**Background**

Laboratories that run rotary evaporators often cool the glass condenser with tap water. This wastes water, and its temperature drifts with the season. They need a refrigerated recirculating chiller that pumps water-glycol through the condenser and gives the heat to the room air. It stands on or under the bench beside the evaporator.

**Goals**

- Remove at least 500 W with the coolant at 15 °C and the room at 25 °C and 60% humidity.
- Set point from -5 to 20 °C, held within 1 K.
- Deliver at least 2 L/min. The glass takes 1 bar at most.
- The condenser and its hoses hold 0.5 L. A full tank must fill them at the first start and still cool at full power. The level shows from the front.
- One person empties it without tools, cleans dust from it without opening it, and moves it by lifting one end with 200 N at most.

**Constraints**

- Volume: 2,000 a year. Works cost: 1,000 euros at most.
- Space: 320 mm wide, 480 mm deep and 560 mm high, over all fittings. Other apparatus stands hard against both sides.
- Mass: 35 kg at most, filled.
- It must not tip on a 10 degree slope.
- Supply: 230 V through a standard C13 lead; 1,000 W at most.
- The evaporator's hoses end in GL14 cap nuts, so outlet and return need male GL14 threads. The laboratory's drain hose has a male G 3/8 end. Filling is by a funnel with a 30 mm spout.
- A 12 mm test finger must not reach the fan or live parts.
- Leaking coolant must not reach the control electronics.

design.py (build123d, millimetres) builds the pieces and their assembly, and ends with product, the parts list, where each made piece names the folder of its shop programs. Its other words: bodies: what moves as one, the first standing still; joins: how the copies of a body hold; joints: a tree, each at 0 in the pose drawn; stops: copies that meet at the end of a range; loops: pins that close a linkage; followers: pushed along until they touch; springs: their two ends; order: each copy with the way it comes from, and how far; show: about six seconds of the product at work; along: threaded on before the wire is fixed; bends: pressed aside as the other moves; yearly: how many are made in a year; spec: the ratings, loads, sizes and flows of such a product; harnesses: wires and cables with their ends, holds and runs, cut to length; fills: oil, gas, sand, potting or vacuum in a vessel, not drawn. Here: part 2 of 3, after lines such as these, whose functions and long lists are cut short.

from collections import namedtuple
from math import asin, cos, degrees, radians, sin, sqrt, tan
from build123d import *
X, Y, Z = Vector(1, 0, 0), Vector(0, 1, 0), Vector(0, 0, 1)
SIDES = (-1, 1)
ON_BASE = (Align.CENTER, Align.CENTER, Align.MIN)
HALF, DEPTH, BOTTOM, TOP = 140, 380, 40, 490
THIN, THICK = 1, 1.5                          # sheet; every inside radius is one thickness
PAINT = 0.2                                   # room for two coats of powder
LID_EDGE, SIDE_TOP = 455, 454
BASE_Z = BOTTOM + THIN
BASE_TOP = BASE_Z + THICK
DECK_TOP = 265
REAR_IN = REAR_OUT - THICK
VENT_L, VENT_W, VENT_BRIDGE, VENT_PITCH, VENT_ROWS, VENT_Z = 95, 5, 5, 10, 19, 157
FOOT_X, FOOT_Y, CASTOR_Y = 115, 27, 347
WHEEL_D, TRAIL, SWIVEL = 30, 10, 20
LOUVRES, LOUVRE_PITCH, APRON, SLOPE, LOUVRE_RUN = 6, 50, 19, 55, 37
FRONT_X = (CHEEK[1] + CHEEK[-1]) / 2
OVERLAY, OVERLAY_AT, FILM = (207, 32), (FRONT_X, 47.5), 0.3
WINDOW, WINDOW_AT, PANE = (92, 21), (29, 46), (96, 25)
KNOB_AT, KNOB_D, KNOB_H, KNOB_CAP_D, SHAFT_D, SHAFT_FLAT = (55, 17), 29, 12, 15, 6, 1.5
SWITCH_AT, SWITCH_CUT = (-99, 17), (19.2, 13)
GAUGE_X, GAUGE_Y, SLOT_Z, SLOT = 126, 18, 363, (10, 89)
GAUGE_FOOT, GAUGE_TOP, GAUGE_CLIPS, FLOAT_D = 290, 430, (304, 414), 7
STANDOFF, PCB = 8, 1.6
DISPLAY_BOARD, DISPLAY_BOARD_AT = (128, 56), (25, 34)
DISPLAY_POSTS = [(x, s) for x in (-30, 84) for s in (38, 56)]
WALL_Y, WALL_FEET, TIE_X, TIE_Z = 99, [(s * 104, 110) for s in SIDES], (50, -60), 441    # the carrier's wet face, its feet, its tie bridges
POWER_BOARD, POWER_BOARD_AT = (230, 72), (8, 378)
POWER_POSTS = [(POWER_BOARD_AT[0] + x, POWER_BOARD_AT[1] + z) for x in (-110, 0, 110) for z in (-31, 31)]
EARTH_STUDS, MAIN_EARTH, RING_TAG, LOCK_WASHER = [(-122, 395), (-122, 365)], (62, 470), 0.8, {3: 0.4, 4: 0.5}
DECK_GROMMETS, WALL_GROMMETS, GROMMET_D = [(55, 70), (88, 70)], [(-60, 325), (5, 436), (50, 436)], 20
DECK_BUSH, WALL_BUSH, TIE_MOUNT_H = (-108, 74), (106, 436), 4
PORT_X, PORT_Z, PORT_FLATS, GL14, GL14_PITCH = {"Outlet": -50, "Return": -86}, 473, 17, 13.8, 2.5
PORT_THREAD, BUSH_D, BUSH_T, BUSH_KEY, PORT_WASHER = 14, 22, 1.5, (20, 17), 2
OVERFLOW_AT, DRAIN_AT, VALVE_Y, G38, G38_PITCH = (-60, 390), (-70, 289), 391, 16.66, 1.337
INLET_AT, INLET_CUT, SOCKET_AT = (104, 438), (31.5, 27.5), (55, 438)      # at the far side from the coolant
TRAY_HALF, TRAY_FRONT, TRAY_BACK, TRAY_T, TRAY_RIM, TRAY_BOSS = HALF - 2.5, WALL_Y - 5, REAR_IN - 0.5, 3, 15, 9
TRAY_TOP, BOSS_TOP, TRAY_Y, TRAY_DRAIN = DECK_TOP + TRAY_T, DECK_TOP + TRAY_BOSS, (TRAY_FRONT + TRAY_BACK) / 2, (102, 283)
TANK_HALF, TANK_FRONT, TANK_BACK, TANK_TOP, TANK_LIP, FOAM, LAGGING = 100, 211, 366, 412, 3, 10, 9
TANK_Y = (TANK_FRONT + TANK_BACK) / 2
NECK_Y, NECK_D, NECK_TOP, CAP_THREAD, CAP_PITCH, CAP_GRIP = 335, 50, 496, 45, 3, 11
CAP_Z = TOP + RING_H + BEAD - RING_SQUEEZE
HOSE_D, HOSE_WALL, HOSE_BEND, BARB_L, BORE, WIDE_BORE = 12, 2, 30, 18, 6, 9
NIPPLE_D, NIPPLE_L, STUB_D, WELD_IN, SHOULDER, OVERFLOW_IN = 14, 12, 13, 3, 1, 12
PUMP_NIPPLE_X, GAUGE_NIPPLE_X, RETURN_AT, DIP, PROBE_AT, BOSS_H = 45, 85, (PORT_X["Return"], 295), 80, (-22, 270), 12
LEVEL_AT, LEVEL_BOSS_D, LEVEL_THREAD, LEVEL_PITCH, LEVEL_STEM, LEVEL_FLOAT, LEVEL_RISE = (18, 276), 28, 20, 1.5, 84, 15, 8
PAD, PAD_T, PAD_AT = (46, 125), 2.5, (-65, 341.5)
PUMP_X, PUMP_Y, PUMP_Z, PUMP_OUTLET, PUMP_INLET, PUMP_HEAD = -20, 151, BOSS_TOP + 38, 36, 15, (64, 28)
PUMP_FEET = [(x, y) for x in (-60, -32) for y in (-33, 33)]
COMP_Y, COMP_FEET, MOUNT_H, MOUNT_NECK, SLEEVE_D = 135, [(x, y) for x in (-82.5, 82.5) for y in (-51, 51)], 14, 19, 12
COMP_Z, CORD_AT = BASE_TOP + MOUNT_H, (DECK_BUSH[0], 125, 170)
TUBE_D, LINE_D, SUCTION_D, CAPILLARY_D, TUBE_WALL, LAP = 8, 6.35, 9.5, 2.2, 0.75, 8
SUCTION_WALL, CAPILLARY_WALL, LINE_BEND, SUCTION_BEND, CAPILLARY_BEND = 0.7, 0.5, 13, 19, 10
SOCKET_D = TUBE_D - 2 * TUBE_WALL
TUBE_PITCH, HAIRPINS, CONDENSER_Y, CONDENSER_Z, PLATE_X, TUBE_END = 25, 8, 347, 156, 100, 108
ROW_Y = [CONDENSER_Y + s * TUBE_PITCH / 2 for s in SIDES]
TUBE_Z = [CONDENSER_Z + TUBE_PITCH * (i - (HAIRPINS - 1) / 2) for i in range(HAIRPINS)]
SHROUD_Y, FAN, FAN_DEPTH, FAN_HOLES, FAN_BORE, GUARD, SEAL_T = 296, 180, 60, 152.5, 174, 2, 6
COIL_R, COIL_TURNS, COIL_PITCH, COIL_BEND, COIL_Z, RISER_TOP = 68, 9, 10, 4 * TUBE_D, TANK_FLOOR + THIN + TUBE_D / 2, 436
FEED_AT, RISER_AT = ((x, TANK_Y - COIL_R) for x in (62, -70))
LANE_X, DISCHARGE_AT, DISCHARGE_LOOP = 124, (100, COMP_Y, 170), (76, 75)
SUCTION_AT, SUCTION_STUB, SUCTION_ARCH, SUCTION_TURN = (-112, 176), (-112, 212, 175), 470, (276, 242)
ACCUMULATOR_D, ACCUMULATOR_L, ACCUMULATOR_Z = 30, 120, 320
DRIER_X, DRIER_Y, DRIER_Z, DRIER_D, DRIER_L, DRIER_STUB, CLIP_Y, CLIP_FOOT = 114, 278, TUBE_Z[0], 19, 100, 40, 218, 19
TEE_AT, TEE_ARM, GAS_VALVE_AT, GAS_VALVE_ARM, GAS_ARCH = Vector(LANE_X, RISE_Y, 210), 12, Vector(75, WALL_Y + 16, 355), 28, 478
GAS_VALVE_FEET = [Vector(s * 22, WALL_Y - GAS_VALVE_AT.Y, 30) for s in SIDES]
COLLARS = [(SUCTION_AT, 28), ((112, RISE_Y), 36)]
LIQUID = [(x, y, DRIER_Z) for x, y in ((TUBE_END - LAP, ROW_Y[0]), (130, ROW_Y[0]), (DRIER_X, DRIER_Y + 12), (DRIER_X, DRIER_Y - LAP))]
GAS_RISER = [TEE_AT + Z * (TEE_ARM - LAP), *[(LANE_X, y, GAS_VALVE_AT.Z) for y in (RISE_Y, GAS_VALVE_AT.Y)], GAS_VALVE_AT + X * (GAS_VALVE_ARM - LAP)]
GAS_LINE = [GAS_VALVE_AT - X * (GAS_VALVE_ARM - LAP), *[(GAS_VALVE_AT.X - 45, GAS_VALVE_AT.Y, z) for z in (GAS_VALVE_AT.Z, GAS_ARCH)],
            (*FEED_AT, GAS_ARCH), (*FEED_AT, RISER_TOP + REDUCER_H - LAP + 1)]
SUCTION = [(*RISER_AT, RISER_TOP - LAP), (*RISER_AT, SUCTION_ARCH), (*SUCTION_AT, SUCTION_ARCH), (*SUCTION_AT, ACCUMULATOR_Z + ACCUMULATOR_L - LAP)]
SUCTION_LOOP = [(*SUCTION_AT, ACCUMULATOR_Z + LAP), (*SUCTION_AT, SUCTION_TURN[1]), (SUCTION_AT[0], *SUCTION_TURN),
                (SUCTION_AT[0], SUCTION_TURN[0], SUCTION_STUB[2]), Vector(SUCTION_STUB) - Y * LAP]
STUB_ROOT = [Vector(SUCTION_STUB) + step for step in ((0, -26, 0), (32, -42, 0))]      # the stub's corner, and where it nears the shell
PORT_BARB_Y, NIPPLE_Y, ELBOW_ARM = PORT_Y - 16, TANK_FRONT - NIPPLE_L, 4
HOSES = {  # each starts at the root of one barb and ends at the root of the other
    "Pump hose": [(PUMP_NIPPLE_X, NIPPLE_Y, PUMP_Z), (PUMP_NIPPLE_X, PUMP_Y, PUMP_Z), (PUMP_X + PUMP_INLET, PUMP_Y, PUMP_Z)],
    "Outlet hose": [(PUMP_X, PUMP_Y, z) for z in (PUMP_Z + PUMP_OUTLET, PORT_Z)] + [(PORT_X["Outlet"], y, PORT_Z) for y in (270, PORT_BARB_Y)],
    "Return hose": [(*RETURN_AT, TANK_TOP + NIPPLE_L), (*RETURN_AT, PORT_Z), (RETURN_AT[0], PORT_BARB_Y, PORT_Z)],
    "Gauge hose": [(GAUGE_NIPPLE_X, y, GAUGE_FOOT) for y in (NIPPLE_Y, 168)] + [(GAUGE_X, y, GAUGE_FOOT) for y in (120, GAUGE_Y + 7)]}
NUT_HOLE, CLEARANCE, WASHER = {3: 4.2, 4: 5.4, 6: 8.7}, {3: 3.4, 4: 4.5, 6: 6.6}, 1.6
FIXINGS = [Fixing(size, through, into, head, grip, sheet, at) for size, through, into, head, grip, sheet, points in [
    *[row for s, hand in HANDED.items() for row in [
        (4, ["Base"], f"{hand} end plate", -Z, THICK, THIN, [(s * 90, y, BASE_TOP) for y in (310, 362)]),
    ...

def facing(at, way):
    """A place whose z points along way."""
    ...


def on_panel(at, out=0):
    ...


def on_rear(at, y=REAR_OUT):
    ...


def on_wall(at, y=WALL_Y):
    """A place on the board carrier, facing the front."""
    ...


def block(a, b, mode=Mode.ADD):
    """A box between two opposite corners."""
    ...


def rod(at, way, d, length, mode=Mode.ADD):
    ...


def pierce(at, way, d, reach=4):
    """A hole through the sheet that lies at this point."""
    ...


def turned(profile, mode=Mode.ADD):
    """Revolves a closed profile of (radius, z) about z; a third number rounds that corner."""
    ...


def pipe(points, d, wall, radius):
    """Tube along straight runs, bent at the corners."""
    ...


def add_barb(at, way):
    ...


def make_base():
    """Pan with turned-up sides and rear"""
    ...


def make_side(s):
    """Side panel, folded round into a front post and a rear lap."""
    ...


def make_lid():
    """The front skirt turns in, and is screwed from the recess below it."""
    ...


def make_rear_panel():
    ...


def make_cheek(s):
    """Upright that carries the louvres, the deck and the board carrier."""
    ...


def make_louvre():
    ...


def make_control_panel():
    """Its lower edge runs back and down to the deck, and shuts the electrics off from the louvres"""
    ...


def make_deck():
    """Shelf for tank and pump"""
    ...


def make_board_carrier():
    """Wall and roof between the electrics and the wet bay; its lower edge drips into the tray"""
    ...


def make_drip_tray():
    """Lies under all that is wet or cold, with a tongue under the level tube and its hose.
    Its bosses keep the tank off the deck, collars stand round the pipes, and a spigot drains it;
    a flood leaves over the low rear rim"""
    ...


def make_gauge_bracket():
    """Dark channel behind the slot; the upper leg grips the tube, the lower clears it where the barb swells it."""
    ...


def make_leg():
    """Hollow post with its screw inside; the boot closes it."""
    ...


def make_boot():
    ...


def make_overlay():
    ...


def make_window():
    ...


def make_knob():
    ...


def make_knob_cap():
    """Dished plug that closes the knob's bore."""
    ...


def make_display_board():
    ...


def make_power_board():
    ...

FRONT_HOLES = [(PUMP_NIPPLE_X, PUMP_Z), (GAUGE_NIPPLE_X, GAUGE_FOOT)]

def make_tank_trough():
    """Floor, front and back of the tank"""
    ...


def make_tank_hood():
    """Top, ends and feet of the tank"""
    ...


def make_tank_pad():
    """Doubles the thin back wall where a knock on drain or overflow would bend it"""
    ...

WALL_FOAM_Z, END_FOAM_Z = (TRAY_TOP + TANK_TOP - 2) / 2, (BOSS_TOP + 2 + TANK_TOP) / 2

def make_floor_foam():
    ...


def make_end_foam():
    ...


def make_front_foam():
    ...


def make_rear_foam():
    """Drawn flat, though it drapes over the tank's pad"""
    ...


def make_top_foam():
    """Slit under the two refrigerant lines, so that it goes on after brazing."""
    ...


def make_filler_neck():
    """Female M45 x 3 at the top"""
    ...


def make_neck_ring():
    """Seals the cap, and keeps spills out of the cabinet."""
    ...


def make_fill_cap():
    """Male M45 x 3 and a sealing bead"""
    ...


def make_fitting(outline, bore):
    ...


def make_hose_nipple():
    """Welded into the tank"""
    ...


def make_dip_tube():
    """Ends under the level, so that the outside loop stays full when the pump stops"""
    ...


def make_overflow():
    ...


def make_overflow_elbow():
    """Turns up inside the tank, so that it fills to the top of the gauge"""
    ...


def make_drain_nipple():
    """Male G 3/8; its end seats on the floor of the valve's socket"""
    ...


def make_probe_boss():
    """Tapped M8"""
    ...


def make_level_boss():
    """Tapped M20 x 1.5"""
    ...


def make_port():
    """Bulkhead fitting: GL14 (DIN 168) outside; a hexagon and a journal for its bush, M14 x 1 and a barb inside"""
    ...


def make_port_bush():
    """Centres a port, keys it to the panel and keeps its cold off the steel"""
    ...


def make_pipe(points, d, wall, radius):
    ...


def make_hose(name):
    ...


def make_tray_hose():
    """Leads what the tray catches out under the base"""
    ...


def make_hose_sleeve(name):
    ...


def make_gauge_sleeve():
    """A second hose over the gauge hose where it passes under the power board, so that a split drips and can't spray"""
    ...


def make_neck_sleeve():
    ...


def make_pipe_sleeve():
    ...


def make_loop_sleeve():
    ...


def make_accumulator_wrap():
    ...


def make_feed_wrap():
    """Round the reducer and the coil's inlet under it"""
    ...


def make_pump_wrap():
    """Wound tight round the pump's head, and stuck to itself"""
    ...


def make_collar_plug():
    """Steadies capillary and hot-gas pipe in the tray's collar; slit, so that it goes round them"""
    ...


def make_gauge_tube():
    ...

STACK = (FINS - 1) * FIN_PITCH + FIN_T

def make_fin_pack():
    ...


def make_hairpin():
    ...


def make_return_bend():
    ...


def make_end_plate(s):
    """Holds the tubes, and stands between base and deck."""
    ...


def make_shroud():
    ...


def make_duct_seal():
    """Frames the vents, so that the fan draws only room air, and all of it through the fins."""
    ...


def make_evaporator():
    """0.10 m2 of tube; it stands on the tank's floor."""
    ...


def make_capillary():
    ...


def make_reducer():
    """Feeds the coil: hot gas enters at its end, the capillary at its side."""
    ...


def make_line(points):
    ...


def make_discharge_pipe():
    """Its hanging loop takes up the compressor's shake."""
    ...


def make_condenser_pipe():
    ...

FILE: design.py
def make_liquid_pipe():
    return make_line(LIQUID)


def make_gas_riser():
    return make_line(GAS_RISER)


def make_gas_pipe():
    return make_line(GAS_LINE)


def make_suction_pipe():
    return make_pipe(SUCTION, SUCTION_D, SUCTION_WALL, SUCTION_BEND)


def make_suction_loop():
    """Takes up the compressor's shake, and never rises on the way, so that oil runs back."""
    return make_pipe(SUCTION_LOOP, SUCTION_D, SUCTION_WALL, SUCTION_BEND)


def make_sleeve():
    """Takes the clamp of a compressor screw, so that the grommet stays soft."""
    return make_pipe([(0, 0, 0), (0, 0, MOUNT_H + 8)], SLEEVE_D, 2.5, 0)


# ---------------------------------------------------------------- bought units

def make_compressor():
    """Hermetic shell with feet, terminal cover and its cord clamp, and suction, discharge and process tubes."""
    at = Vector(0, COMP_Y, COMP_Z)
    discharge, stub, corner, root = (Vector(p) - at for p in (DISCHARGE_AT, SUCTION_STUB, *STUB_ROOT))
    with BuildPart() as unit:
        with BuildSketch():
            SlotOverall(170, 136)
        extrude(amount=178)
        fillet(unit.edges().group_by(Axis.Z)[-1], 55)
        fillet(unit.edges().group_by(Axis.Z)[0], 30)
        with BuildSketch(Plane.XY.offset(90)):
            SlotOverall(175, 141)
        extrude(amount=10)
        with BuildSketch():
            with Locations(*[(0, y) for y in (-51, 51)]):
                SlotOverall(197, 32)
            Rectangle(90, 100)
            with Locations(*COMP_FEET):
                Circle(MOUNT_NECK / 2, mode=Mode.SUBTRACT)
        extrude(amount=3)
        block((-122, -28, 45), (-70, 28, 105))
        rod(Vector(CORD_AT) - at, -Z, 14, 10)
        rod(discharge, -X, TUBE_D, 30)
        rod(discharge, -X, SOCKET_D, 40, Mode.SUBTRACT)
        pipe([stub, corner, root + (root - corner) / 2], TUBE_D, TUBE_WALL, SUCTION_BEND)
        rod((45, -45, 118), Vector(1, -1, 0), LINE_D, 45)
    return unit.part


def make_mount():
    bore, neck = SLEEVE_D / 2 + 0.1, MOUNT_NECK / 2
    with BuildPart() as grommet:
        turned([(bore, 0), (15, 0), (15, MOUNT_H), (neck, MOUNT_H), (neck, MOUNT_H + 3), (neck + 1, MOUNT_H + 3), (neck, MOUNT_H + 7), (bore, MOUNT_H + 7)])
    return grommet.part


def make_drier():
    """Spun copper shell with a side socket for the pressure switch. It lies level with the condenser's outlet, so liquid seals the capillary."""
    bore, outlet = LINE_D / 2 + 0.08, CAPILLARY_D / 2 + 0.05
    with BuildPart() as drier:
        rod((0, 0, DRIER_STUB), Y, TUBE_D, 22)
        turned([(0, 0), (4, 0), (4, 12), (DRIER_D / 2, 22), (DRIER_D / 2, DRIER_L - 22), (2, DRIER_L - 10), (2, DRIER_L), (0, DRIER_L)])
        turned([(0, 0), (bore, 0), (bore, 12), (8.7, 23), (8.7, DRIER_L - 23), (outlet, DRIER_L - 11), (outlet, DRIER_L), (0, DRIER_L)], Mode.SUBTRACT)
        rod((0, 0, DRIER_STUB), Y, 2 * bore, 22, Mode.SUBTRACT)
    return drier.part


def make_drier_clip():
    foot = BASE_TOP - DRIER_Z
    with BuildPart() as clip:
        rod(Y * -7, Y, DRIER_D + 4, 14)
        block((-6, -7, foot), (6, 7, 0))
        block((-CLIP_FOOT - 6, -7, foot), (0, 7, foot + 2))
        pierce((0, 0, 0), Y, DRIER_D, 7)
        block((-7, -7, 0), (7, 7, DRIER_D), Mode.SUBTRACT)
        pierce((-CLIP_FOOT, 0, foot), Z, CLEARANCE[4])
    return clip.part


def make_tee():
    with BuildPart() as tee:
        for d, mode in ((TUBE_D, Mode.ADD), (SOCKET_D, Mode.SUBTRACT)):
            rod(Y * -TEE_ARM, Y, d, 2 * TEE_ARM, mode)
            rod((0, 0, 0), Z, d, TEE_ARM, mode)
    return tee.part


def make_gas_valve():
    """Opens to send hot gas to the coil, so that the compressor runs on at part load."""
    back = WALL_Y - GAS_VALVE_AT.Y
    with BuildPart() as valve:
        rod(Z * -8, Z, 18, 56)
        rod(X * -GAS_VALVE_ARM, X, TUBE_D, 2 * GAS_VALVE_ARM)
        block((-14, back, 12), (14, 14, 42))
        block((-28, back, 22), (28, back + THICK, 38))
        pierce((0, 0, 0), X, 1.6, GAS_VALVE_ARM)
        for s, foot in zip(SIDES, GAS_VALVE_FEET):
            rod(X * s * GAS_VALVE_ARM, X * -s, SOCKET_D, 2 * LAP, Mode.SUBTRACT)
            pierce(foot, Y, CLEARANCE[4])
    return valve.part


ACCUMULATOR = [(TUBE_D / 2, LAP), (ACCUMULATOR_D / 2, 20), (ACCUMULATOR_D / 2, ACCUMULATOR_L - 20), (TUBE_D / 2, ACCUMULATOR_L - LAP)]


def make_accumulator():
    """Holds back the liquid that the coil has not boiled; its standpipe and oil hole are left out"""
    shell = [(TUBE_D / 2, 0), *ACCUMULATOR, (TUBE_D / 2, ACCUMULATOR_L)]
    with BuildPart() as vessel:
        turned(shell + [(r - TUBE_WALL, z) for r, z in shell[::-1]])
    return vessel.part


def make_pressure_switch():
    with BuildPart() as switch:
        turned([(2.2, -LAP), (LINE_D / 2, -LAP), (LINE_D / 2, 30), (9, 32), (9, 56), (0, 56), (0, 30), (2.2, 30)])
    return switch.part


def make_fan_frame():
    with BuildPart() as frame:
        with BuildSketch():
            RectangleRounded(FAN, FAN, 8)
            Circle(FAN_BORE / 2, mode=Mode.SUBTRACT)
            with GridLocations(FAN_HOLES, FAN_HOLES, 2, 2):
                Circle(CLEARANCE[4] / 2, mode=Mode.SUBTRACT)
        extrude(amount=FAN_DEPTH)
        with BuildSketch(Plane.XY.offset(FAN_DEPTH - 5)):
            Circle(34)
            Rectangle(FAN - 2, 7)
            Rectangle(7, FAN - 2)
        extrude(amount=5)
        rod((0, 0, FAN_DEPTH - 5), -Z, 20, 35)
    return frame.part


def make_fan_guard():
    with BuildPart() as guard:
        with BuildSketch():
            for r in range(85, 0, -10):
                Circle(r + GUARD / 2)
                Circle(r - GUARD / 2, mode=Mode.SUBTRACT)
            for angle in (45, -45):
                Rectangle(FAN_HOLES * sqrt(2), 2 * GUARD, angle)
            with GridLocations(FAN_HOLES, FAN_HOLES, 2, 2):
                Circle(4.5)
                Circle(CLEARANCE[4] / 2, mode=Mode.SUBTRACT)
        extrude(amount=GUARD)
    return guard.part


def make_fan_rotor():
    with BuildPart() as rotor:
        rod((0, 0, 6), Z, 66, FAN_DEPTH - 11.2)
        for i in range(7):
            with Locations(Rot(Z=i * 360 / 7) * Pos(56, 0, 30) * Rot(X=40)):
                Box(54, 42, 1.5)
        rod((0, 0, 19.8), Z, 20.2, FAN_DEPTH, Mode.SUBTRACT)
    return rotor.part


def make_pump():
    """Magnetic-drive pump: axial inlet, outlet on top, motor to the left."""
    with BuildPart() as pump:
        rod(X * PUMP_INLET, -X, *PUMP_HEAD)
        rod(X * -13, -X, 54, 60)
        rod((0, 0, 0), Z, 14, PUMP_OUTLET)
        add_barb(X * PUMP_INLET, X)
        add_barb(Z * PUMP_OUTLET, Z)
        foot = BOSS_TOP - PUMP_Z
        block((-67, -39, foot), (-25, 39, foot + 3))
        block((-67, -16, foot), (-25, 16, -20))
        for x, y in PUMP_FEET:
            pierce((x, y, foot), Z, CLEARANCE[4])
        rod(X * 6, -X, 50, 12, Mode.SUBTRACT)
        for way in (X, Z):
            rod((0, 0, 0), way, BORE, 60, Mode.SUBTRACT)
    return pump.part


def make_elbow():
    with BuildPart() as elbow:
        block((-5, -5, -5), (5, 7, ELBOW_ARM))
        add_barb(Y * 7, Y)
        add_barb(Z * ELBOW_ARM, Z)
        for way in (Y, Z):
            rod(way * -2.75, way, 5.5, 40, Mode.SUBTRACT)
    return elbow.part


def make_breather():
    return make_fitting([(3.9, -10), (4.3, -7), (4.3, 0), (6, 0), (6, 4)], 2)


def make_float():
    with BuildPart() as ball:
        Sphere(FLOAT_D / 2)
    return ball.part


def make_hose_clamp():
    with BuildPart() as clamp:
        Cylinder(HOSE_D / 2 + 0.5, 5)
        block((0, -2, -2.5), (HOSE_D / 2 + 2.5, 2, 2.5))
        Cylinder(HOSE_D / 2 - 0.35, 5, mode=Mode.SUBTRACT)
    return clamp.part


def make_valve_body():
    """About the ball; female G 3/8 at both ends."""
    with BuildPart() as body:
        with BuildSketch(Plane.XZ.offset(-24)):
            RegularPolygon(10.5, 6, major_radius=False)
        extrude(amount=42)
        with BuildSketch():
            Polygon((0, -18), (10.3, -18), (13, -16.5), (13, 22.5), (10.3, 24), (0, 24), align=None)
        revolve(axis=Axis.Y, mode=Mode.INTERSECT)
        pierce((0, 0, 0), Y, 8, 30)
        rod(Y * 12, Y, G38, 12, Mode.SUBTRACT)
        rod(Y * -9, -Y, G38, 12, Mode.SUBTRACT)
        Sphere(7.03, mode=Mode.SUBTRACT)
        rod((0, 0, 0), Z, 6.06, 12, Mode.SUBTRACT)
    return body.part


def make_valve_lever():
    """Ball, stem and wing lever, shut."""
    with BuildPart() as lever:
        Sphere(7)
        rod((0, 0, 0), Z, 6, 12)
        pierce((0, 0, 0), X, 8, 8)
        turned([(0, 11), (7.5, 11), (7.5, 23), (2.5, 30), (0, 30)])
        block((-25, -2.5, 13), (0, 2.5, 30))
    return lever.part


def make_castor_stem():
    with BuildPart() as stem:
        turned([(0, 14), (4, 14), (4, 0), (13, 0), (13, -3), (4, -3), (4, -6.2), (7, -6.2), (7, -8), (0, -8)])
    return stem.part


AXLE = Vector(TRAIL, 0, WHEEL_D / 2 - BASE_Z)


def make_castor_fork():
    with BuildPart() as fork:
        with BuildSketch(Plane.XZ) as cheek:
            Polygon((-9, -4), (AXLE.X - 3, AXLE.Z - 5), (AXLE.X + 6, AXLE.Z - 4), (AXLE.X + 6, AXLE.Z + 4), (9, -4), align=None)
            fillet(cheek.vertices().sort_by(Axis.Y)[:2], 4)
        extrude(amount=9.5, both=True)
        block((-20, -8, -BASE_Z), (30, 8, -6), Mode.SUBTRACT)
        rod(Z * -3.1, -Z, 28, 3)
        pierce((0, 0, -4), Z, 8.1)
        rod(AXLE - Y * 9.5, Y, 5, 19)
        for s in SIDES:
            rod(AXLE + Y * s * 9.5, Y * s, 8, 1.2)
    return fork.part


def make_castor_wheel():
    with BuildPart() as wheel:
        Cylinder(WHEEL_D / 2, 15.6)
        fillet(wheel.edges().filter_by(GeomType.CIRCLE), 3)
        Hole(2.55)
    return wheel.part


def snap_body(cut, depth, sheet, bezel):
    """Bezel and body of a part that snaps into a panel, with a barb at each end; both leave room for the panel's paint."""
    with BuildSketch() as face:
        RectangleRounded(*bezel, 2)
    extrude(face.sketch, amount=2)
    w, h = cut[0] / 2 - PAINT, cut[1] / 2 - PAINT
    block((-w, -h, -depth), (w, h, 0))
    for s in SIDES:
        with BuildSketch(Plane.XZ) as hook:
            Polygon((s * w, -sheet - PAINT), (s * (w + 0.7), -sheet - PAINT), (s * w, -sheet - 5), align=None)
        extrude(hook.sketch, amount=3, both=True)
        block((s * (w - 2), -h, -sheet - 8), (s * (w - 1), h, -0.2), Mode.SUBTRACT)


SWITCH_TABS = [(x, y) for x in (-5, 5) for y in (-3.5, 3.5)]
INLET_TABS = [(-7, -5), (7, -5), (0, 5)]
ROCKER_TILT, ROCKER_Z = 10, 2

# Inside the mains switch; depths run down from the rocker's pivot
POLE_Y, FINGER_Y, FULCRUM, FULCRUM_D, CONTACT_X, CONTACT_D = 2.4, 2.1, 11, 0.8, 5.3, 1.6
BLADE, FINGER_H, FINGER_D, FORK, STEM_L = (11.6, 3.4, 0.8), 4, 1.8, (3.6, 1.2, 7.7), 9
PLUNGER_D, PLUNGER_L, SPRING_D, SPRING_WIRE, SPRING_FREE, SPRING_SEAT = 2.2, 5, 2.1, 0.25, 11, 1.5
TOGGLE = asin(FULCRUM / FINGER_H * sin(radians(ROCKER_TILT)))       # between plunger and finger, at rest
BLADE_TILT = degrees(TOGGLE) - ROCKER_TILT
PLUNGER_TIP = (FULCRUM * cos(radians(BLADE_TILT)) - BLADE[2] - PLUNGER_D / 2) / cos(TOGGLE) + PLUNGER_D / 2
SPRING_L = SPRING_SEAT + PLUNGER_TIP - PLUNGER_L


def blade_place(s, tilt=BLADE_TILT):
    return Pos(0, s * POLE_Y, ROCKER_Z - FULCRUM) * Rot(Y=tilt)


def make_switch_body():
    with BuildPart() as body:
        snap_body(SWITCH_CUT, 13, THIN, (24, 19))
        with BuildSketch(Plane.XY.offset(2)) as collar:
            RectangleRounded(20.5, 15, 2.5)
        extrude(collar.sketch, amount=1.5)
        block((-8.4, -5.3, -0.1), (8.4, 5.3, 4), Mode.SUBTRACT)
        pierce((0, 0, ROCKER_Z), Y, 2.1, 6.3)
        for s in SIDES:                             # each pole's chamber, with its fixed contact, fulcrum and rest
            block((-6.4, s * 0.5, -12), (6.4, s * 5.3, 0), Mode.SUBTRACT)
            ends = [(blade_place(s, e * BLADE_TILT) * Pos(e * CONTACT_X, 0, -CONTACT_D / 2), CONTACT_D) for e in SIDES]
            for place, d in [(blade_place(s), FULCRUM_D), *ends]:
                x, y, z = place.position
                rod((x, y - 1.5, z), Y, d, 3)
                block((x - 0.3, y - 1.5, -12), (x + 0.3, y + 1.5, z))
        with Locations(*[(x, y, -16) for x, y in SWITCH_TABS]):
            Box(4.8, 0.8, 6)
        block((-9, -0.5, -19), (9, 0.5, -13))       # rib between the poles
    return body.part


def make_rocker():
    with BuildPart() as rocker:
        with BuildSketch(Plane.XZ):
            Polygon((-7.6, 0), (-2, -1.5), (2, -1.5), (7.6, 0), (7.3, 4), (0, 3), (-7.3, 4), align=None)
        extrude(amount=5.1, both=True)
        rod(Y * -6.2, Y, 2, 12.4)
        for s in SIDES:                             # a stem for each plunger, and a fork that forces the blade open
            rod(Y * s * POLE_Y, -Z, PLUNGER_D + 1, STEM_L)
            rod((0, s * POLE_Y, SPRING_SEAT), -Z, PLUNGER_D + 0.1, SPRING_SEAT + STEM_L, Mode.SUBTRACT)
            with Locations((0, s * (POLE_Y + FINGER_Y), -FORK[2])):
                Box(*FORK, align=ON_BASE)
                Box(FINGER_D + 0.06, FORK[1], 2, align=ON_BASE, mode=Mode.SUBTRACT)
    return rocker.part


def make_plunger():
    """Its spring is shortest as it passes over the blade's fulcrum, so the rocker snaps to either side"""
    with BuildPart() as plunger:
        rod((0, 0, 0), -Z, PLUNGER_D, PLUNGER_L - PLUNGER_D / 2)
        with Locations(Z * (PLUNGER_D / 2 - PLUNGER_L)):
            Sphere(PLUNGER_D / 2)
    return plunger.part


def make_contact_blade():
    """See-saw with a seat for the fulcrum, and a finger that stands in the rocker's fork"""
    t = BLADE[2]
    with BuildPart() as blade:
        Box(*BLADE, align=ON_BASE)
        block((-1.2, 0, 0), (1.2, FINGER_Y + t / 2, t))
        block((-t / 2, FINGER_Y - t / 2, 0), (t / 2, FINGER_Y + t / 2, FINGER_H))
        rod((0, FINGER_Y - t / 2, FINGER_H), Y, FINGER_D, t)
        pierce((0, 0, 0), Y, FULCRUM_D)
    return blade.part


def make_inlet():
    """IEC 60320 C14 with a fuse drawer."""
    with BuildPart() as inlet:
        snap_body(INLET_CUT, 22, THICK, (35, 31))
        with BuildSketch(Plane.XY.offset(2)) as mouth:
            Polygon((-12.2, -12), (12.2, -12), (12.2, -0.5), (7.5, 4.3), (-7.5, 4.3), (-12.2, -0.5), align=None)
        extrude(mouth.sketch, amount=-17, mode=Mode.SUBTRACT)
        for x, y, length in ((-7, -6, 12), (7, -6, 12), (0, -2, 15)):
            block((x - 1, y - 2, -15), (x + 1, y + 2, length - 15))
        block((-11, 6.5, 2), (11, 13, 3))
        with Locations(*[(x, y, -25) for x, y in INLET_TABS]):
            Box(4.8, 0.8, 6)
    return inlet.part


def make_inlet_boot():
    """Grips the inlet's body and the harness, and shuts the tabs in."""
    with BuildPart() as boot:
        for wall, mode in ((1.5, Mode.ADD), (0, Mode.SUBTRACT)):
            w, h = (v / 2 - 1 + wall for v in INLET_CUT)
            block((-w, -h, -60 - wall), (w, h, -10), mode)
            rod(Z * -60, -Z, 6.6 + 2 * wall, 10, mode)
    return boot.part


def make_data_socket():
    with BuildPart() as socket:
        turned([(0, -14), (6, -14), (6, 0), (8, 0), (8, 2), (4.8, 2), (4.8, -6), (0, -6)])
    return socket.part


# Inside the encoder
ENCODER_ROOM, ENCODER_ROOF, KNOB_PUSH = (9.2, 10.8, 4), 6, 0.5
DOME_D, DOME_T, DOME_RISE, DOME_SEAT = 10, 0.09, 0.3, 1.2
DETENTS, STAR_R, STAR_DEPTH, STAR_H = 24, 4.2, 0.3, 3.2
LEAF_L, LEAF_W, LEAF_T, LEAF_Y, LEAF_NOSE = 5.8, 2.7, 0.2, 4.3, 0.5


def make_encoder_body():
    """Stands on the board; its bush ends just above the panel."""
    with BuildPart() as body:
        Box(12, 12, 6.5, align=ON_BASE)
        Cylinder(3.5, 11.5, align=ON_BASE)
        rod(Z * 4.5, Z, SHAFT_D + 0.06, 10, Mode.SUBTRACT)
        with Locations(Z * (ENCODER_ROOF - ENCODER_ROOM[2])):       # room for the star wheel
            Box(*ENCODER_ROOM, align=ON_BASE, mode=Mode.SUBTRACT)
        for d, z in ((DOME_D + 0.2, DOME_SEAT), (DOME_D - 0.6, DOME_SEAT + DOME_RISE - KNOB_PUSH)):     # the dome's ledge and its contact
            rod(Z * z, Z, d, 1, Mode.SUBTRACT)
        with PolarLocations(0, 2):
            add(make_detent_leaf(), mode=Mode.SUBTRACT)
    return body.part


def make_encoder_shaft():
    """Its star wheel turns and slides past the detent leaves, and its pip stands on the dome"""
    with BuildPart() as shaft:
        rod(Z * 5, Z, SHAFT_D, STANDOFF + 5.5)
        rod(Z * (DOME_SEAT + DOME_RISE + DOME_T), Z, 1.5, 2)
        with BuildSketch(Plane.XY.offset(ENCODER_ROOF)) as star:
            Polygon(*[(X * (STAR_R if i % 2 else STAR_R - STAR_DEPTH)).rotate(Axis.Z, 180 * i / DETENTS) for i in range(2 * DETENTS)], align=None)
            fillet(star.vertices().sort_by_distance((0, 0))[DETENTS:], 0.2)
        extrude(amount=-STAR_H)
        block((-4, SHAFT_FLAT, STANDOFF + 4.5), (4, 4, 30), Mode.SUBTRACT)
    return shaft.part


def make_snap_dome():
    """Snaps through onto the contact in the encoder's floor, and lifts the shaft again"""
    r = DOME_D / 2
    with BuildPart() as dome:
        with BuildSketch(Plane.XZ):
            with BuildLine():
                arcs = [TangentArc((0, z + DOME_RISE), (r, z), tangent=(1, 0)) for z in (0, DOME_T)]
                for at in (0, 1):
                    Line(*[arc @ at for arc in arcs])
            make_face()
        revolve(axis=Axis.Z)
    return dome.part


def make_detent_leaf():
    """Held in the encoder's wall and drawn unloaded: its nose presses into a notch of the star wheel"""
    with BuildPart() as leaf:
        with BuildSketch(Plane((0, LEAF_Y, ENCODER_ROOF - STAR_H))):
            Circle(LEAF_NOSE)
            Rectangle(LEAF_L, LEAF_T, align=(Align.MAX, Align.MIN))
            split(bisect_by=Plane.XZ.offset(-LEAF_T))
            Circle(LEAF_NOSE - LEAF_T, mode=Mode.SUBTRACT)
            Rectangle(2 * (LEAF_NOSE - LEAF_T), LEAF_T, align=(Align.CENTER, Align.MIN), mode=Mode.SUBTRACT)
        extrude(amount=LEAF_W)
    return leaf.part


def make_display():
    with BuildPart() as lcd:
        Box(PANE[0] + 2, PANE[1] + 2, 6, align=ON_BASE)
    return lcd.part


def make_probe():
    with BuildPart() as probe:
        with BuildSketch():
            RegularPolygon(6, 6, major_radius=False)
        extrude(amount=6)
        rod((0, 0, 0), -Z, 8, 9)
        rod((0, 0, 0), -Z, 4, 122)
    return probe.part


def make_level_switch():
    """Screws in from above; its reed contact opens when the float sinks, well before the pump draws air."""
    with BuildPart() as switch:
        with BuildSketch():
            RegularPolygon(12, 6, major_radius=False)
        extrude(amount=6)
        rod((0, 0, 0), -Z, LEVEL_THREAD, 10)
        rod((0, 0, 0), -Z, 6, LEVEL_STEM)
        for z in (-2, LEVEL_FLOAT + LEVEL_RISE):
            rod(Z * (z - LEVEL_STEM), Z, 10, 2)
    return switch.part


def make_grommet(bore):
    with BuildPart() as grommet:
        r = GROMMET_D / 2
        turned([(bore / 2, 2), (r + 2, 2), (r + 2, 0), (r, 0), (r, -THICK), (r + 0.8, -THICK), (r, -THICK - 2.5), (bore / 2, -THICK - 2.5)])
    return grommet.part


def make_tie_mount():
    with BuildPart() as mount:
        Box(19, 19, 1, align=ON_BASE)
        Box(8, 8, TIE_MOUNT_H, align=ON_BASE)
        for x, y in ((4, 2), (2, 4)):
            block((-x, -y, 1), (x, y, TIE_MOUNT_H - 1.2), Mode.SUBTRACT)
    return mount.part


def make_screw(d, length, head_d, head_h, dome):
    with BuildPart() as screw:
        rod((0, 0, 0), -Z, d, length)
        turned([(0, 0), (head_d / 2, 0), (head_d / 2, head_h * (0.2 if dome else 1)), *([(0.42 * head_d, 0.55 * head_h), (0.22 * head_d, head_h)] if dome else []), (0, head_h)])
        with BuildSketch(Plane.XY.offset(head_h)) as socket:
            RegularPolygon(d * (0.31 if dome else 0.4), 6, major_radius=False)
        extrude(socket.sketch, amount=-0.55 * head_h, mode=Mode.SUBTRACT)
    return screw.part


def make_nut(d, flats, h):
    with BuildPart() as nut:
        with BuildSketch():
            RegularPolygon(flats / 2, 6, major_radius=False)
            Circle(d / 2, mode=Mode.SUBTRACT)
        extrude(amount=h)
    return nut.part


def make_press_nut(size, d, h):
    return make_fitting([(NUT_HOLE[size] / 2, -0.9), (NUT_HOLE[size] / 2, 0), (d / 2, 0), (d / 2, h)], size)


def make_ring(bore, d, h):
    return make_fitting([(d / 2, 0), (d / 2, h)], bore)


def make_stud():
    with BuildPart() as stud:
        Cylinder(2, 8, align=ON_BASE)
    return stud.part


# ---------------------------------------------------------------- assembly

# Under these screws a toothed washer bites through the paint, and so earths sides, front and lid
EARTHING = [f for f in FIXINGS if (f.through[0].split()[-1], f.into) in (("side", "Base"), ("cheek", "Board carrier"), ("Lid", "Rear panel"))]

def screw_for(f):
    plain = "Long screw" if f.grip > 2 else f"Screw M{f.size}"
    return {"Fan guard": "Fan screw", "Leg": "Leg screw", "Compressor": "Mount screw"}.get(f.through[0], plain)


def screw_places(name):
    return [facing(Vector(f.at) + f.head * (f.grip + (LOCK_WASHER[f.size] if f in EARTHING else 0)), f.head) for f in FIXINGS if screw_for(f) == name]


def washer_places(size):
    return [facing(Vector(f.at) + f.head * f.grip, f.head) for f in EARTHING if f.size == size]


def nut_places(size):
    return [facing(Vector(f.at) - f.head * f.sheet, -f.head) for f in FIXINGS if f.size == size]


def clamp_place(end, before):
    way = (Vector(before) - Vector(end)).normalized()
    return facing(Vector(end) + way * 5.5, way)


CLAMPS = [(name, clamp_place(path[a], path[b])) for name, path in HOSES.items() for a, b in ((0, 1), (-1, -2))] + [
    ("Gauge tube", Pos(GAUGE_X, GAUGE_Y, GAUGE_FOOT + ELBOW_ARM + 5.5))]
FLOAT_Z = GAUGE_FOOT + ELBOW_ARM + BARB_L + sqrt(FLOAT_D**2 - 5.5**2) / 2
CASTORS = [Pos(s * FOOT_X, CASTOR_Y, BASE_Z) for s in SIDES]
FORKS = [place * Rot(Z=SWIVEL) for place in CASTORS]
MOUNTS = [Pos(x, COMP_Y + y, BASE_TOP) for x, y in COMP_FEET]
VALVE = Pos(DRAIN_AT[0], VALVE_Y, DRAIN_AT[1])
FAN_PLACE = on_wall((0, CONDENSER_Z), SHROUD_Y)     # it draws through the fins, so dust stays at the vents, where it is vacuumed off
PUMP_PLACE, LEVEL_PLACE = Pos(PUMP_X, PUMP_Y, PUMP_Z), Pos(*LEVEL_AT, TANK_TOP + BOSS_H)
FEED_PLACE, ACCUMULATOR_PLACE = Plane((*FEED_AT, RISER_TOP), -Y, -Z).location, Pos(*SUCTION_AT, ACCUMULATOR_Z)
CUT_OUT_PLACE = Pos(DRIER_X, DRIER_Y - DRIER_STUB, DRIER_Z + 22)
PORTS = [on_rear((x, PORT_Z)) for x in PORT_X.values()]
GROMMETS = [Pos(*at, DECK_TOP) for at in DECK_GROMMETS] + [on_rear(at, WALL_Y) for at in WALL_GROMMETS]
CORD_BUSHES = [Pos(*DECK_BUSH, DECK_TOP), on_rear(WALL_BUSH, WALL_Y)]
DECK_MOUNTS = [facing((x, y, DECK_TOP - THICK), -Z) for x, _ in DECK_GROMMETS for y in (195, 110)]
WALL_MOUNTS = [on_wall(at, WALL_Y - THIN) for at in ((45, 295), (-40, 295), (-10, 325), (-108, 315), (75, 310))] + [
    facing((x, WALL_Y - 22, SIDE_TOP - 2 * THIN), -Z) for x in (-6, 16, 44, 66)]
TIE_MOUNTS = DECK_MOUNTS + WALL_MOUNTS
ENCODER_PLACE, ROCKER_PLACE = on_panel(KNOB_AT, -STANDOFF), on_panel(SWITCH_AT, ROCKER_Z) * Rot(Y=-ROCKER_TILT)
PLUNGERS = [ROCKER_PLACE * Pos(0, s * POLE_Y, PLUNGER_L - PLUNGER_TIP) for s in SIDES]
BLADES = [on_panel(SWITCH_AT) * blade_place(s) * Rot(Z=90 - s * 90) for s in SIDES]
DISPLAY_PLACE = on_panel(DISPLAY_BOARD_AT, -STANDOFF) * Rot(Y=180)
POWER_PLACE = on_wall(POWER_BOARD_AT, WALL_Y - STANDOFF)
POSTS = [on_panel(at) * Rot(Y=180) for at in DISPLAY_POSTS] + [on_wall(at) for at in POWER_POSTS]
STUDS = [on_wall(at) for at in EARTH_STUDS] + [on_rear(MAIN_EARTH) * Rot(Y=180)]
TAGS = [stud * Pos(Z=t + LOCK_WASHER[4]) for stud, t in zip(STUDS, (THIN, THIN, THICK))]    # each lies on a toothed washer


def copies(piece, places):
    return [place * piece for place in places]


if __name__ == "__main__":
    assembly = Compound(children=[
        make_base(),  # Base-1
        make_side(-1),  # Left side-1
        make_side(1),  # Right side-1
        make_lid(),  # Lid-1
        make_rear_panel(),  # Rear panel-1
        make_cheek(-1),  # Left cheek-1
        make_cheek(1),  # Right cheek-1
        *copies(make_louvre(), [Pos(FRONT_X, 0, BOTTOM + i * LOUVRE_PITCH) for i in range(LOUVRES)]),  # Louvre
        make_control_panel(),  # Control panel-1
        make_deck(),  # Deck-1
        make_board_carrier(),  # Board carrier-1
        *copies(make_leg(), [Pos(s * FOOT_X, FOOT_Y, 3) for s in SIDES]),  # Leg
        *copies(make_boot(), [Pos(s * FOOT_X, FOOT_Y, 0) for s in SIDES]),  # Boot
        *copies(make_castor_stem(), CASTORS),  # Castor stem
        *copies(make_castor_fork(), FORKS),  # Castor fork
        *copies(make_castor_wheel(), [fork * facing(AXLE, Y) for fork in FORKS]),  # Castor wheel
        *copies(make_nut(8, 13, 9.2), [place * Pos(Z=THICK) for place in CASTORS]),  # Castor nut
        on_panel(OVERLAY_AT) * make_overlay(),  # Overlay-1
        on_panel(WINDOW_AT, -THICK) * make_window(),  # Window-1
        on_panel(KNOB_AT, 1.5) * make_knob(),  # Knob-1
        on_panel(KNOB_AT, KNOB_H - 1) * make_knob_cap(),  # Knob cap-1
        ENCODER_PLACE * make_encoder_body(),  # Encoder-1
        ENCODER_PLACE * make_encoder_shaft(),  # Encoder shaft-1
        ENCODER_PLACE * Pos(Z=DOME_SEAT) * make_snap_dome(),  # Snap dome-1
        *copies(make_detent_leaf(), [ENCODER_PLACE * Rot(Z=a) for a in (0, 180)]),  # Detent leaf
        on_panel(WINDOW_AT, -STANDOFF) * make_display(),  # Display-1
        on_panel(SWITCH_AT) * make_switch_body(),  # Mains switch-1
        ROCKER_PLACE * make_rocker(),  # Rocker-1
        *copies(make_plunger(), PLUNGERS),  # Plunger
        *copies(make_ring(SPRING_D - 2 * SPRING_WIRE, SPRING_D, SPRING_L), PLUNGERS),  # Plunger spring
        *copies(make_contact_blade(), BLADES),  # Contact blade
        DISPLAY_PLACE * make_display_board(),  # Display board-1
        POWER_PLACE * make_power_board(),  # Power board-1
        *copies(make_ring(3, NUT_HOLE[3], STANDOFF), POSTS),  # Standoff
        *copies(make_screw(3, 6, 5.7, 1.65, True), [post * Pos(Z=STANDOFF + PCB) for post in POSTS]),  # Board screw
        *copies(make_stud(), STUDS),  # Earth stud
        *copies(make_ring(3.2, 6, LOCK_WASHER[3]), washer_places(3)),  # Toothed washer M3
        *copies(make_ring(4.3, 8, LOCK_WASHER[4]), washer_places(4) + [tag * Pos(Z=-LOCK_WASHER[4]) for tag in TAGS]),  # Toothed washer M4
        *copies(make_nut(4, 7, 3.2), [tag * Pos(Z=RING_TAG) for tag in TAGS]),  # Earth nut
        on_rear(INLET_AT) * make_inlet(),  # Mains inlet-1
        on_rear(INLET_AT) * make_inlet_boot(),  # Inlet boot-1
        on_rear(SOCKET_AT) * make_data_socket(),  # Data socket-1
        on_rear(SOCKET_AT, REAR_IN - 6) * make_nut(12, 18, 6),  # Socket nut-1
        *copies(make_grommet(8), GROMMETS),  # Grommet
        *copies(make_grommet(5.8), CORD_BUSHES),  # Cord bush
        *copies(make_tie_mount(), TIE_MOUNTS),  # Tie mount
        Pos(0, TRAY_Y, DECK_TOP) * make_drip_tray(),  # Drip tray-1
        make_tray_hose(),  # Tray hose-1
        Pos(*COLLARS[1][0], DECK_TOP + TRAY_RIM - SEAL_T) * make_collar_plug(),  # Collar plug-1
        make_tank_trough(),  # Tank trough-1
        make_tank_hood(),  # Tank hood-1
        on_rear(PAD_AT, TANK_BACK) * make_tank_pad(),  # Tank pad-1
        Pos(0, TANK_Y, TRAY_TOP) * make_floor_foam(),  # Floor foam-1
        *copies(make_end_foam(), [Plane((s * (TANK_HALF + THIN), TANK_Y, END_FOAM_Z), Y, s * X).location for s in SIDES]),  # End foam
        Plane((0, TANK_FRONT, WALL_FOAM_Z), X, -Y).location * make_front_foam(),  # Front foam-1
        on_rear((0, WALL_FOAM_Z), TANK_BACK) * make_rear_foam(),  # Rear foam-1
        Pos(0, TANK_Y, TANK_TOP) * make_top_foam(),  # Top foam-1
        Pos(0, NECK_Y, TANK_TOP - WELD_IN) * make_filler_neck(),  # Filler neck-1
        make_neck_sleeve(),  # Neck sleeve-1
        Pos(0, NECK_Y, TOP) * make_neck_ring(),  # Neck ring-1
        Pos(0, NECK_Y, CAP_Z) * make_fill_cap(),  # Fill cap-1
        *copies(make_hose_nipple(), [facing((x, TANK_FRONT, z), -Y) for x, z in FRONT_HOLES] + [Pos(*RETURN_AT, TANK_TOP)]),  # Hose nipple
        Pos(*RETURN_AT, TANK_TOP - WELD_IN) * make_dip_tube(),  # Dip tube-1
        on_rear(OVERFLOW_AT, TANK_BACK) * make_overflow(),  # Overflow-1
        Pos(OVERFLOW_AT[0], TANK_BACK - OVERFLOW_IN, OVERFLOW_AT[1]) * make_overflow_elbow(),  # Overflow elbow-1
        on_rear(DRAIN_AT, TANK_BACK) * make_drain_nipple(),  # Drain nipple-1
        VALVE * make_valve_body(),  # Drain valve-1
        VALVE * make_valve_lever(),  # Drain lever-1
        Pos(*PROBE_AT, TANK_TOP) * make_probe_boss(),  # Probe boss-1
        Pos(*PROBE_AT, TANK_TOP + BOSS_H) * make_probe(),  # Probe-1
        Pos(*LEVEL_AT, TANK_TOP) * make_level_boss(),  # Level boss-1
        LEVEL_PLACE * make_level_switch(),  # Level switch-1
        LEVEL_PLACE * Pos(Z=-LEVEL_STEM) * make_ring(6.6, 17, LEVEL_FLOAT),  # Level float-1
        *copies(make_port(), [port * Pos(Z=BUSH_T) for port in PORTS]),  # Port
        *copies(make_port_bush(), PORTS),  # Port bush
        *copies(make_ring(PORT_THREAD + 0.4, 26, PORT_WASHER), [port * Pos(Z=-THICK - PORT_WASHER) for port in PORTS]),  # Port washer
        *copies(make_nut(PORT_THREAD, 21, 7), [port * Pos(Z=-THICK - PORT_WASHER - 7) for port in PORTS]),  # Port nut
        PUMP_PLACE * make_pump(),  # Pump-1
        PUMP_PLACE * make_pump_wrap(),  # Pump wrap-1
        make_hose("Pump hose"),  # Pump hose-1
        make_hose("Outlet hose"),  # Outlet hose-1
        make_hose("Return hose"),  # Return hose-1
        make_hose("Gauge hose"),  # Gauge hose-1
        make_hose_sleeve("Pump hose"),  # Pump sleeve-1
        make_hose_sleeve("Outlet hose"),  # Outlet sleeve-1
        make_hose_sleeve("Return hose"),  # Return sleeve-1
        make_gauge_sleeve(),  # Gauge sleeve-1
        *copies(make_hose_clamp(), [place for _, place in CLAMPS]),  # Hose clamp
        make_gauge_bracket(),  # Gauge bracket-1
        Pos(GAUGE_X, GAUGE_Y, 0) * make_gauge_tube(),  # Gauge tube-1
        Pos(GAUGE_X, GAUGE_Y, GAUGE_FOOT) * make_elbow(),  # Gauge elbow-1
        Pos(GAUGE_X, GAUGE_Y, FLOAT_Z) * make_float(),  # Float-1
        Pos(GAUGE_X, GAUGE_Y, GAUGE_TOP) * make_breather(),  # Breather-1
        Pos(0, COMP_Y, COMP_Z) * make_compressor(),  # Compressor-1
        *copies(make_mount(), MOUNTS),  # Mount
        *copies(make_sleeve(), MOUNTS),  # Sleeve
        *copies(make_ring(6.4, 18, WASHER), [place * Pos(Z=MOUNT_H + 8) for place in MOUNTS] + [
            Pos(s * FOOT_X, FOOT_Y, BASE_Z - 3 - WASHER) for s in SIDES]),  # Wide washer
        Plane((-STACK / 2, CONDENSER_Y, CONDENSER_Z), Y, X).location * make_fin_pack(),  # Fin pack-1
        *copies(make_hairpin(), [Pos(0, CONDENSER_Y, z) for z in TUBE_Z]),  # Hairpin
        *copies(make_return_bend(), [Pos(TUBE_END, ROW_Y[1 - i % 2], z) for i, z in enumerate(TUBE_Z[:-1])]),  # Return bend
        make_end_plate(-1),  # Left end plate-1
        make_end_plate(1),  # Right end plate-1
        make_shroud(),  # Shroud-1
        on_wall((0, VENT_Z), REAR_IN) * make_duct_seal(),  # Duct seal-1
        FAN_PLACE * make_fan_frame(),  # Fan-1
        FAN_PLACE * make_fan_rotor(),  # Fan rotor-1
        FAN_PLACE * Pos(Z=FAN_DEPTH) * make_fan_guard(),  # Fan guard-1
        make_discharge_pipe(),  # Discharge pipe-1
        Pos(TEE_AT) * make_tee(),  # Tee-1
        make_condenser_pipe(),  # Condenser pipe-1
        make_liquid_pipe(),  # Liquid pipe-1
        on_wall((DRIER_X, DRIER_Z), DRIER_Y) * make_drier(),  # Drier-1
        Pos(DRIER_X, CLIP_Y, DRIER_Z) * make_drier_clip(),  # Drier clip-1
        CUT_OUT_PLACE * make_pressure_switch(),  # Pressure switch-1
        make_capillary(),  # Capillary-1
        make_gas_riser(),  # Gas riser-1
        Pos(GAS_VALVE_AT) * make_gas_valve(),  # Gas valve-1
        make_gas_pipe(),  # Gas pipe-1
        FEED_PLACE * make_reducer(),  # Reducer-1
        FEED_PLACE * make_feed_wrap(),  # Feed wrap-1
        make_evaporator(),  # Evaporator-1
        make_suction_pipe(),  # Suction pipe-1
        make_pipe_sleeve(),  # Pipe sleeve-1
        ACCUMULATOR_PLACE * make_accumulator(),  # Accumulator-1
        ACCUMULATOR_PLACE * make_accumulator_wrap(),  # Accumulator wrap-1
        make_suction_loop(),  # Suction loop-1
        make_loop_sleeve(),  # Loop sleeve-1
        *copies(make_screw(3, 6, 5.7, 1.65, True), screw_places("Screw M3")),  # Screw M3
        *copies(make_screw(4, 6, 7.6, 2.2, True), screw_places("Screw M4")),  # Screw M4
        *copies(make_screw(4, 16, 7.6, 2.2, True), screw_places("Long screw")),  # Long screw
        *copies(make_screw(4, 70, 7, 4, False), screw_places("Fan screw")),  # Fan screw
        *copies(make_screw(6, 12, 10, 6, False), screw_places("Leg screw")),  # Leg screw
        *copies(make_screw(6, 30, 10, 6, False), screw_places("Mount screw")),  # Mount screw
        *copies(make_press_nut(3, 6.3, 1.5), nut_places(3)),  # Press nut M3
        *copies(make_press_nut(4, 7.9, 2), nut_places(4)),  # Press nut M4
        *copies(make_press_nut(6, 11, 4), nut_places(6)),  # Press nut M6
    ])


# ---------------------------------------------------------------- product

WHITE, GREY, STEEL = "#dedbd3 paint", "#3d3d42 plastic", "stainless steel"
MADE = {
    ("galvanised steel DX51D", "zinc steel"): ["Base", "Deck", "Board carrier", "Left end plate", "Right end plate", "Shroud"],
    ("steel DC01", WHITE): ["Left side", "Right side", "Lid", "Rear panel", "Left cheek", "Right cheek", "Louvre", "Control panel"],
    ("steel DC01", "black paint"): ["Gauge bracket"],
    ("stainless steel 304", STEEL): ["Tank trough", "Tank hood", "Tank pad", "Filler neck", "Hose nipple", "Dip tube", "Overflow",
                                     "Drain nipple", "Probe boss", "Level boss", "Port", "Evaporator"],
    ("copper", "copper"): ["Hairpin", "Return bend", "Discharge pipe", "Condenser pipe", "Liquid pipe", "Capillary", "Gas riser", "Gas pipe",
                           "Suction pipe", "Suction loop"],
    ("brass CW617N", "brass"): ["Reducer"],
    ("aluminium 1050-H14", "aluminium"): ["Fin pack"],
    ("mild steel S235", "zinc steel"): ["Sleeve"],
    ("foam", "black foam"): ["Floor foam", "End foam", "Front foam", "Rear foam", "Top foam", "Duct seal", "Collar plug"],
    ("rubber EPDM", "black rubber"): ["Neck ring"],
    ("rubber EPDM", "#85888b rubber"): ["Boot"],
    ("PA6", "#85888b plastic"): ["Leg"],
    ("PP", "black plastic"): ["Fill cap"],
    ("PP-GF30", "black plastic"): ["Drip tray", "Port bush"],
    ("ABS", GREY): ["Knob"],
    ("ABS", "#7cc230 plastic"): ["Knob cap"],
    ("PET", GREY): ["Overlay"],
    ("PC", "#15151c plastic"): ["Window"],
    ("TPU", "clear"): ["Gauge tube"],
    ("FR4", "green plastic"): ["Display board", "Power board"]}


def thread(male, d, pitch, z0, z1):
    return {"male": male, "d": d, "pitch": pitch, "from": [0, 0, z0], "to": [0, 0, z1]}


def unit(name, finish, material, grams, **more):
    return {"bought": name, "finish": finish, "material": material, "grams": grams, **more}


CASTOR, VALVE_NAME = "swivel castor 30 mm, 25 kg, M8 stem", "mini ball valve G 3/8 with wing lever"
FAN_NAME = "axial fan 180 x 180 x 60, 24 V 10 W, 300 m3/h"
SWITCH_NAME = f"rocker switch, two-pole, 250 V 10 A, 5 N, with springs of wire {SPRING_WIRE}, free length {SPRING_FREE}, 0.52 N/mm"
ENCODER, LINES = "rotary encoder EC11, 24 detents of 18 N mm, 12 mm flatted shaft, with push switch 5 N", ("Pump", "Outlet", "Return", "Gauge")
LEVEL_NAME = "reed float switch, M20 x 1.5, 17 mm float, with leads"
PIECES = {name: {"folder": name.lower().replace(" ", "_"), "material": material, "finish": finish}
          for (material, finish), names in MADE.items() for name in names}
PIECES |= {name: {"bought": part, "finish": "zinc steel"} for name, part in {
    "Screw M3": "ISO7380 M3x6", "Screw M4": "ISO7380 M4x6", "Long screw": "ISO7380 M4x16", "Board screw": "ISO7380 M3x6", "Fan screw": "ISO4762 M4x70",
    "Leg screw": "ISO4762 M6x12", "Mount screw": "ISO4762 M6x30", "Press nut M3": "CLINCH M3", "Press nut M4": "CLINCH M4",
    "Press nut M6": "CLINCH M6", "Standoff": "STANDOFF M3x8", "Earth stud": "STUD M4x8", "Earth nut": "ISO4032 M4",
    "Castor nut": "ISO7040 M8", "Port nut": "ISO4035 M14x1", "Socket nut": "ISO4035 M12x1"}.items()}
PIECES |= {name: unit("silicone hose 8 x 12", "#e4e2dc rubber", "silicone", grams, tube=HOSE_D)
           for name, grams in zip([*HOSES, "Tray hose"], (6, 24, 8, 13, 16))}
PIECES |= {
    "Compressor": unit("hermetic compressor R513A 230 V, 550 W of cooling, with start relay, thermal protector and lead", "black paint", "steel", 9500),
    "Mount": unit("compressor mounting grommet 30 x 21", "black rubber", "rubber NR", 12),
    "Wide washer": unit("wide washer ISO 7093 M6", "zinc steel", "steel", 3),
    **{f"Toothed washer M{size}": unit(f"toothed lock washer DIN 6798 M{size}", "zinc steel", "steel", grams) for size, grams in ((3, 0.05), (4, 0.12))},
    **{f"{line} sleeve": unit("closed-cell foam sleeve 12 x 30", "black foam", "foam", grams) for line, grams in zip(LINES, (3, 11, 4))},
    **{f"{line} sleeve": unit("slit self-sealing closed-cell foam sleeve 10 x 28", "black foam", "foam", grams) for line, grams in (("Pipe", 4), ("Loop", 10))},
    **{f"{part} wrap": unit("self-adhesive closed-cell foam tape 3 mm, in three layers", "black foam", "foam", grams)
       for part, grams in (("Pump", 5), ("Feed", 1), ("Accumulator", 7))},
    "Neck sleeve": unit("closed-cell foam sleeve 50 x 68", "black foam", "foam", 6),
    "Gauge sleeve": unit("silicone hose 12 x 16", "#e4e2dc rubber", "silicone", 8),
    "Port washer": unit("nylon washer 14 x 26 x 2", "white plastic", "PA6", 1),
    "Overflow elbow": unit("weld elbow 13 x 2, short radius", STEEL, "stainless steel 304", 11),
    "Tee": unit("copper solder tee 1/4 inch", "copper", "copper", 5),
    "Gas valve": unit("hot-gas solenoid valve 1/4 inch, seat 1.6, normally shut, 24 V 7 W, potted coil with leads", "brass", "brass", 140),
    "Accumulator": unit("suction accumulator 30 x 120", "copper", "copper", 70),
    "Drier clip": unit("stand-off pipe clip 19 mm", STEEL, "stainless steel 304", 14),
    "Level switch": unit(LEVEL_NAME, "white plastic", "PP", 12, threads=[thread(True, LEVEL_THREAD, LEVEL_PITCH, 0, -10)]),
    "Level float": unit(LEVEL_NAME, "white plastic", "PP", 2),
    "Drier": unit("filter drier 19 x 100 with service socket", "copper", "copper", 45),
    "Pressure switch": unit("high-pressure cut-out 24 bar, 250 V 6 A motor load, with potted leads", "brass", "brass", 35),
    "Fan": unit(FAN_NAME, "black plastic", "PBT-GF30", 520), "Fan rotor": unit(FAN_NAME, "black plastic", "PBT-GF30", 230),
    "Fan guard": unit("wire finger guard for a 180 mm fan", "chrome", "steel", 85),
    "Pump": unit("magnetic-drive pump 24 V 14 W, 2.5 L/min, 0.6 bar, with tacho lead", "black plastic", "PP", 600),
    "Hose clamp": unit("ear clamp 12.8", STEEL, "stainless steel 304", 1),
    "Gauge elbow": unit("barbed elbow 8 mm", "black plastic", "PP", 3),
    "Float": unit("hollow float ball 7 mm", "red plastic", "PP", 0.1),
    "Breather": unit("breather plug 8 mm", "black plastic", "PP", 1),
    "Drain valve": unit(VALVE_NAME, "chrome", "stainless steel 316", 70,
                        threads=[{"male": False, "d": G38, "pitch": G38_PITCH, "from": [0, y0, 0], "to": [0, y1, 0]} for y0, y1 in ((-18, -9), (24, 12))]),
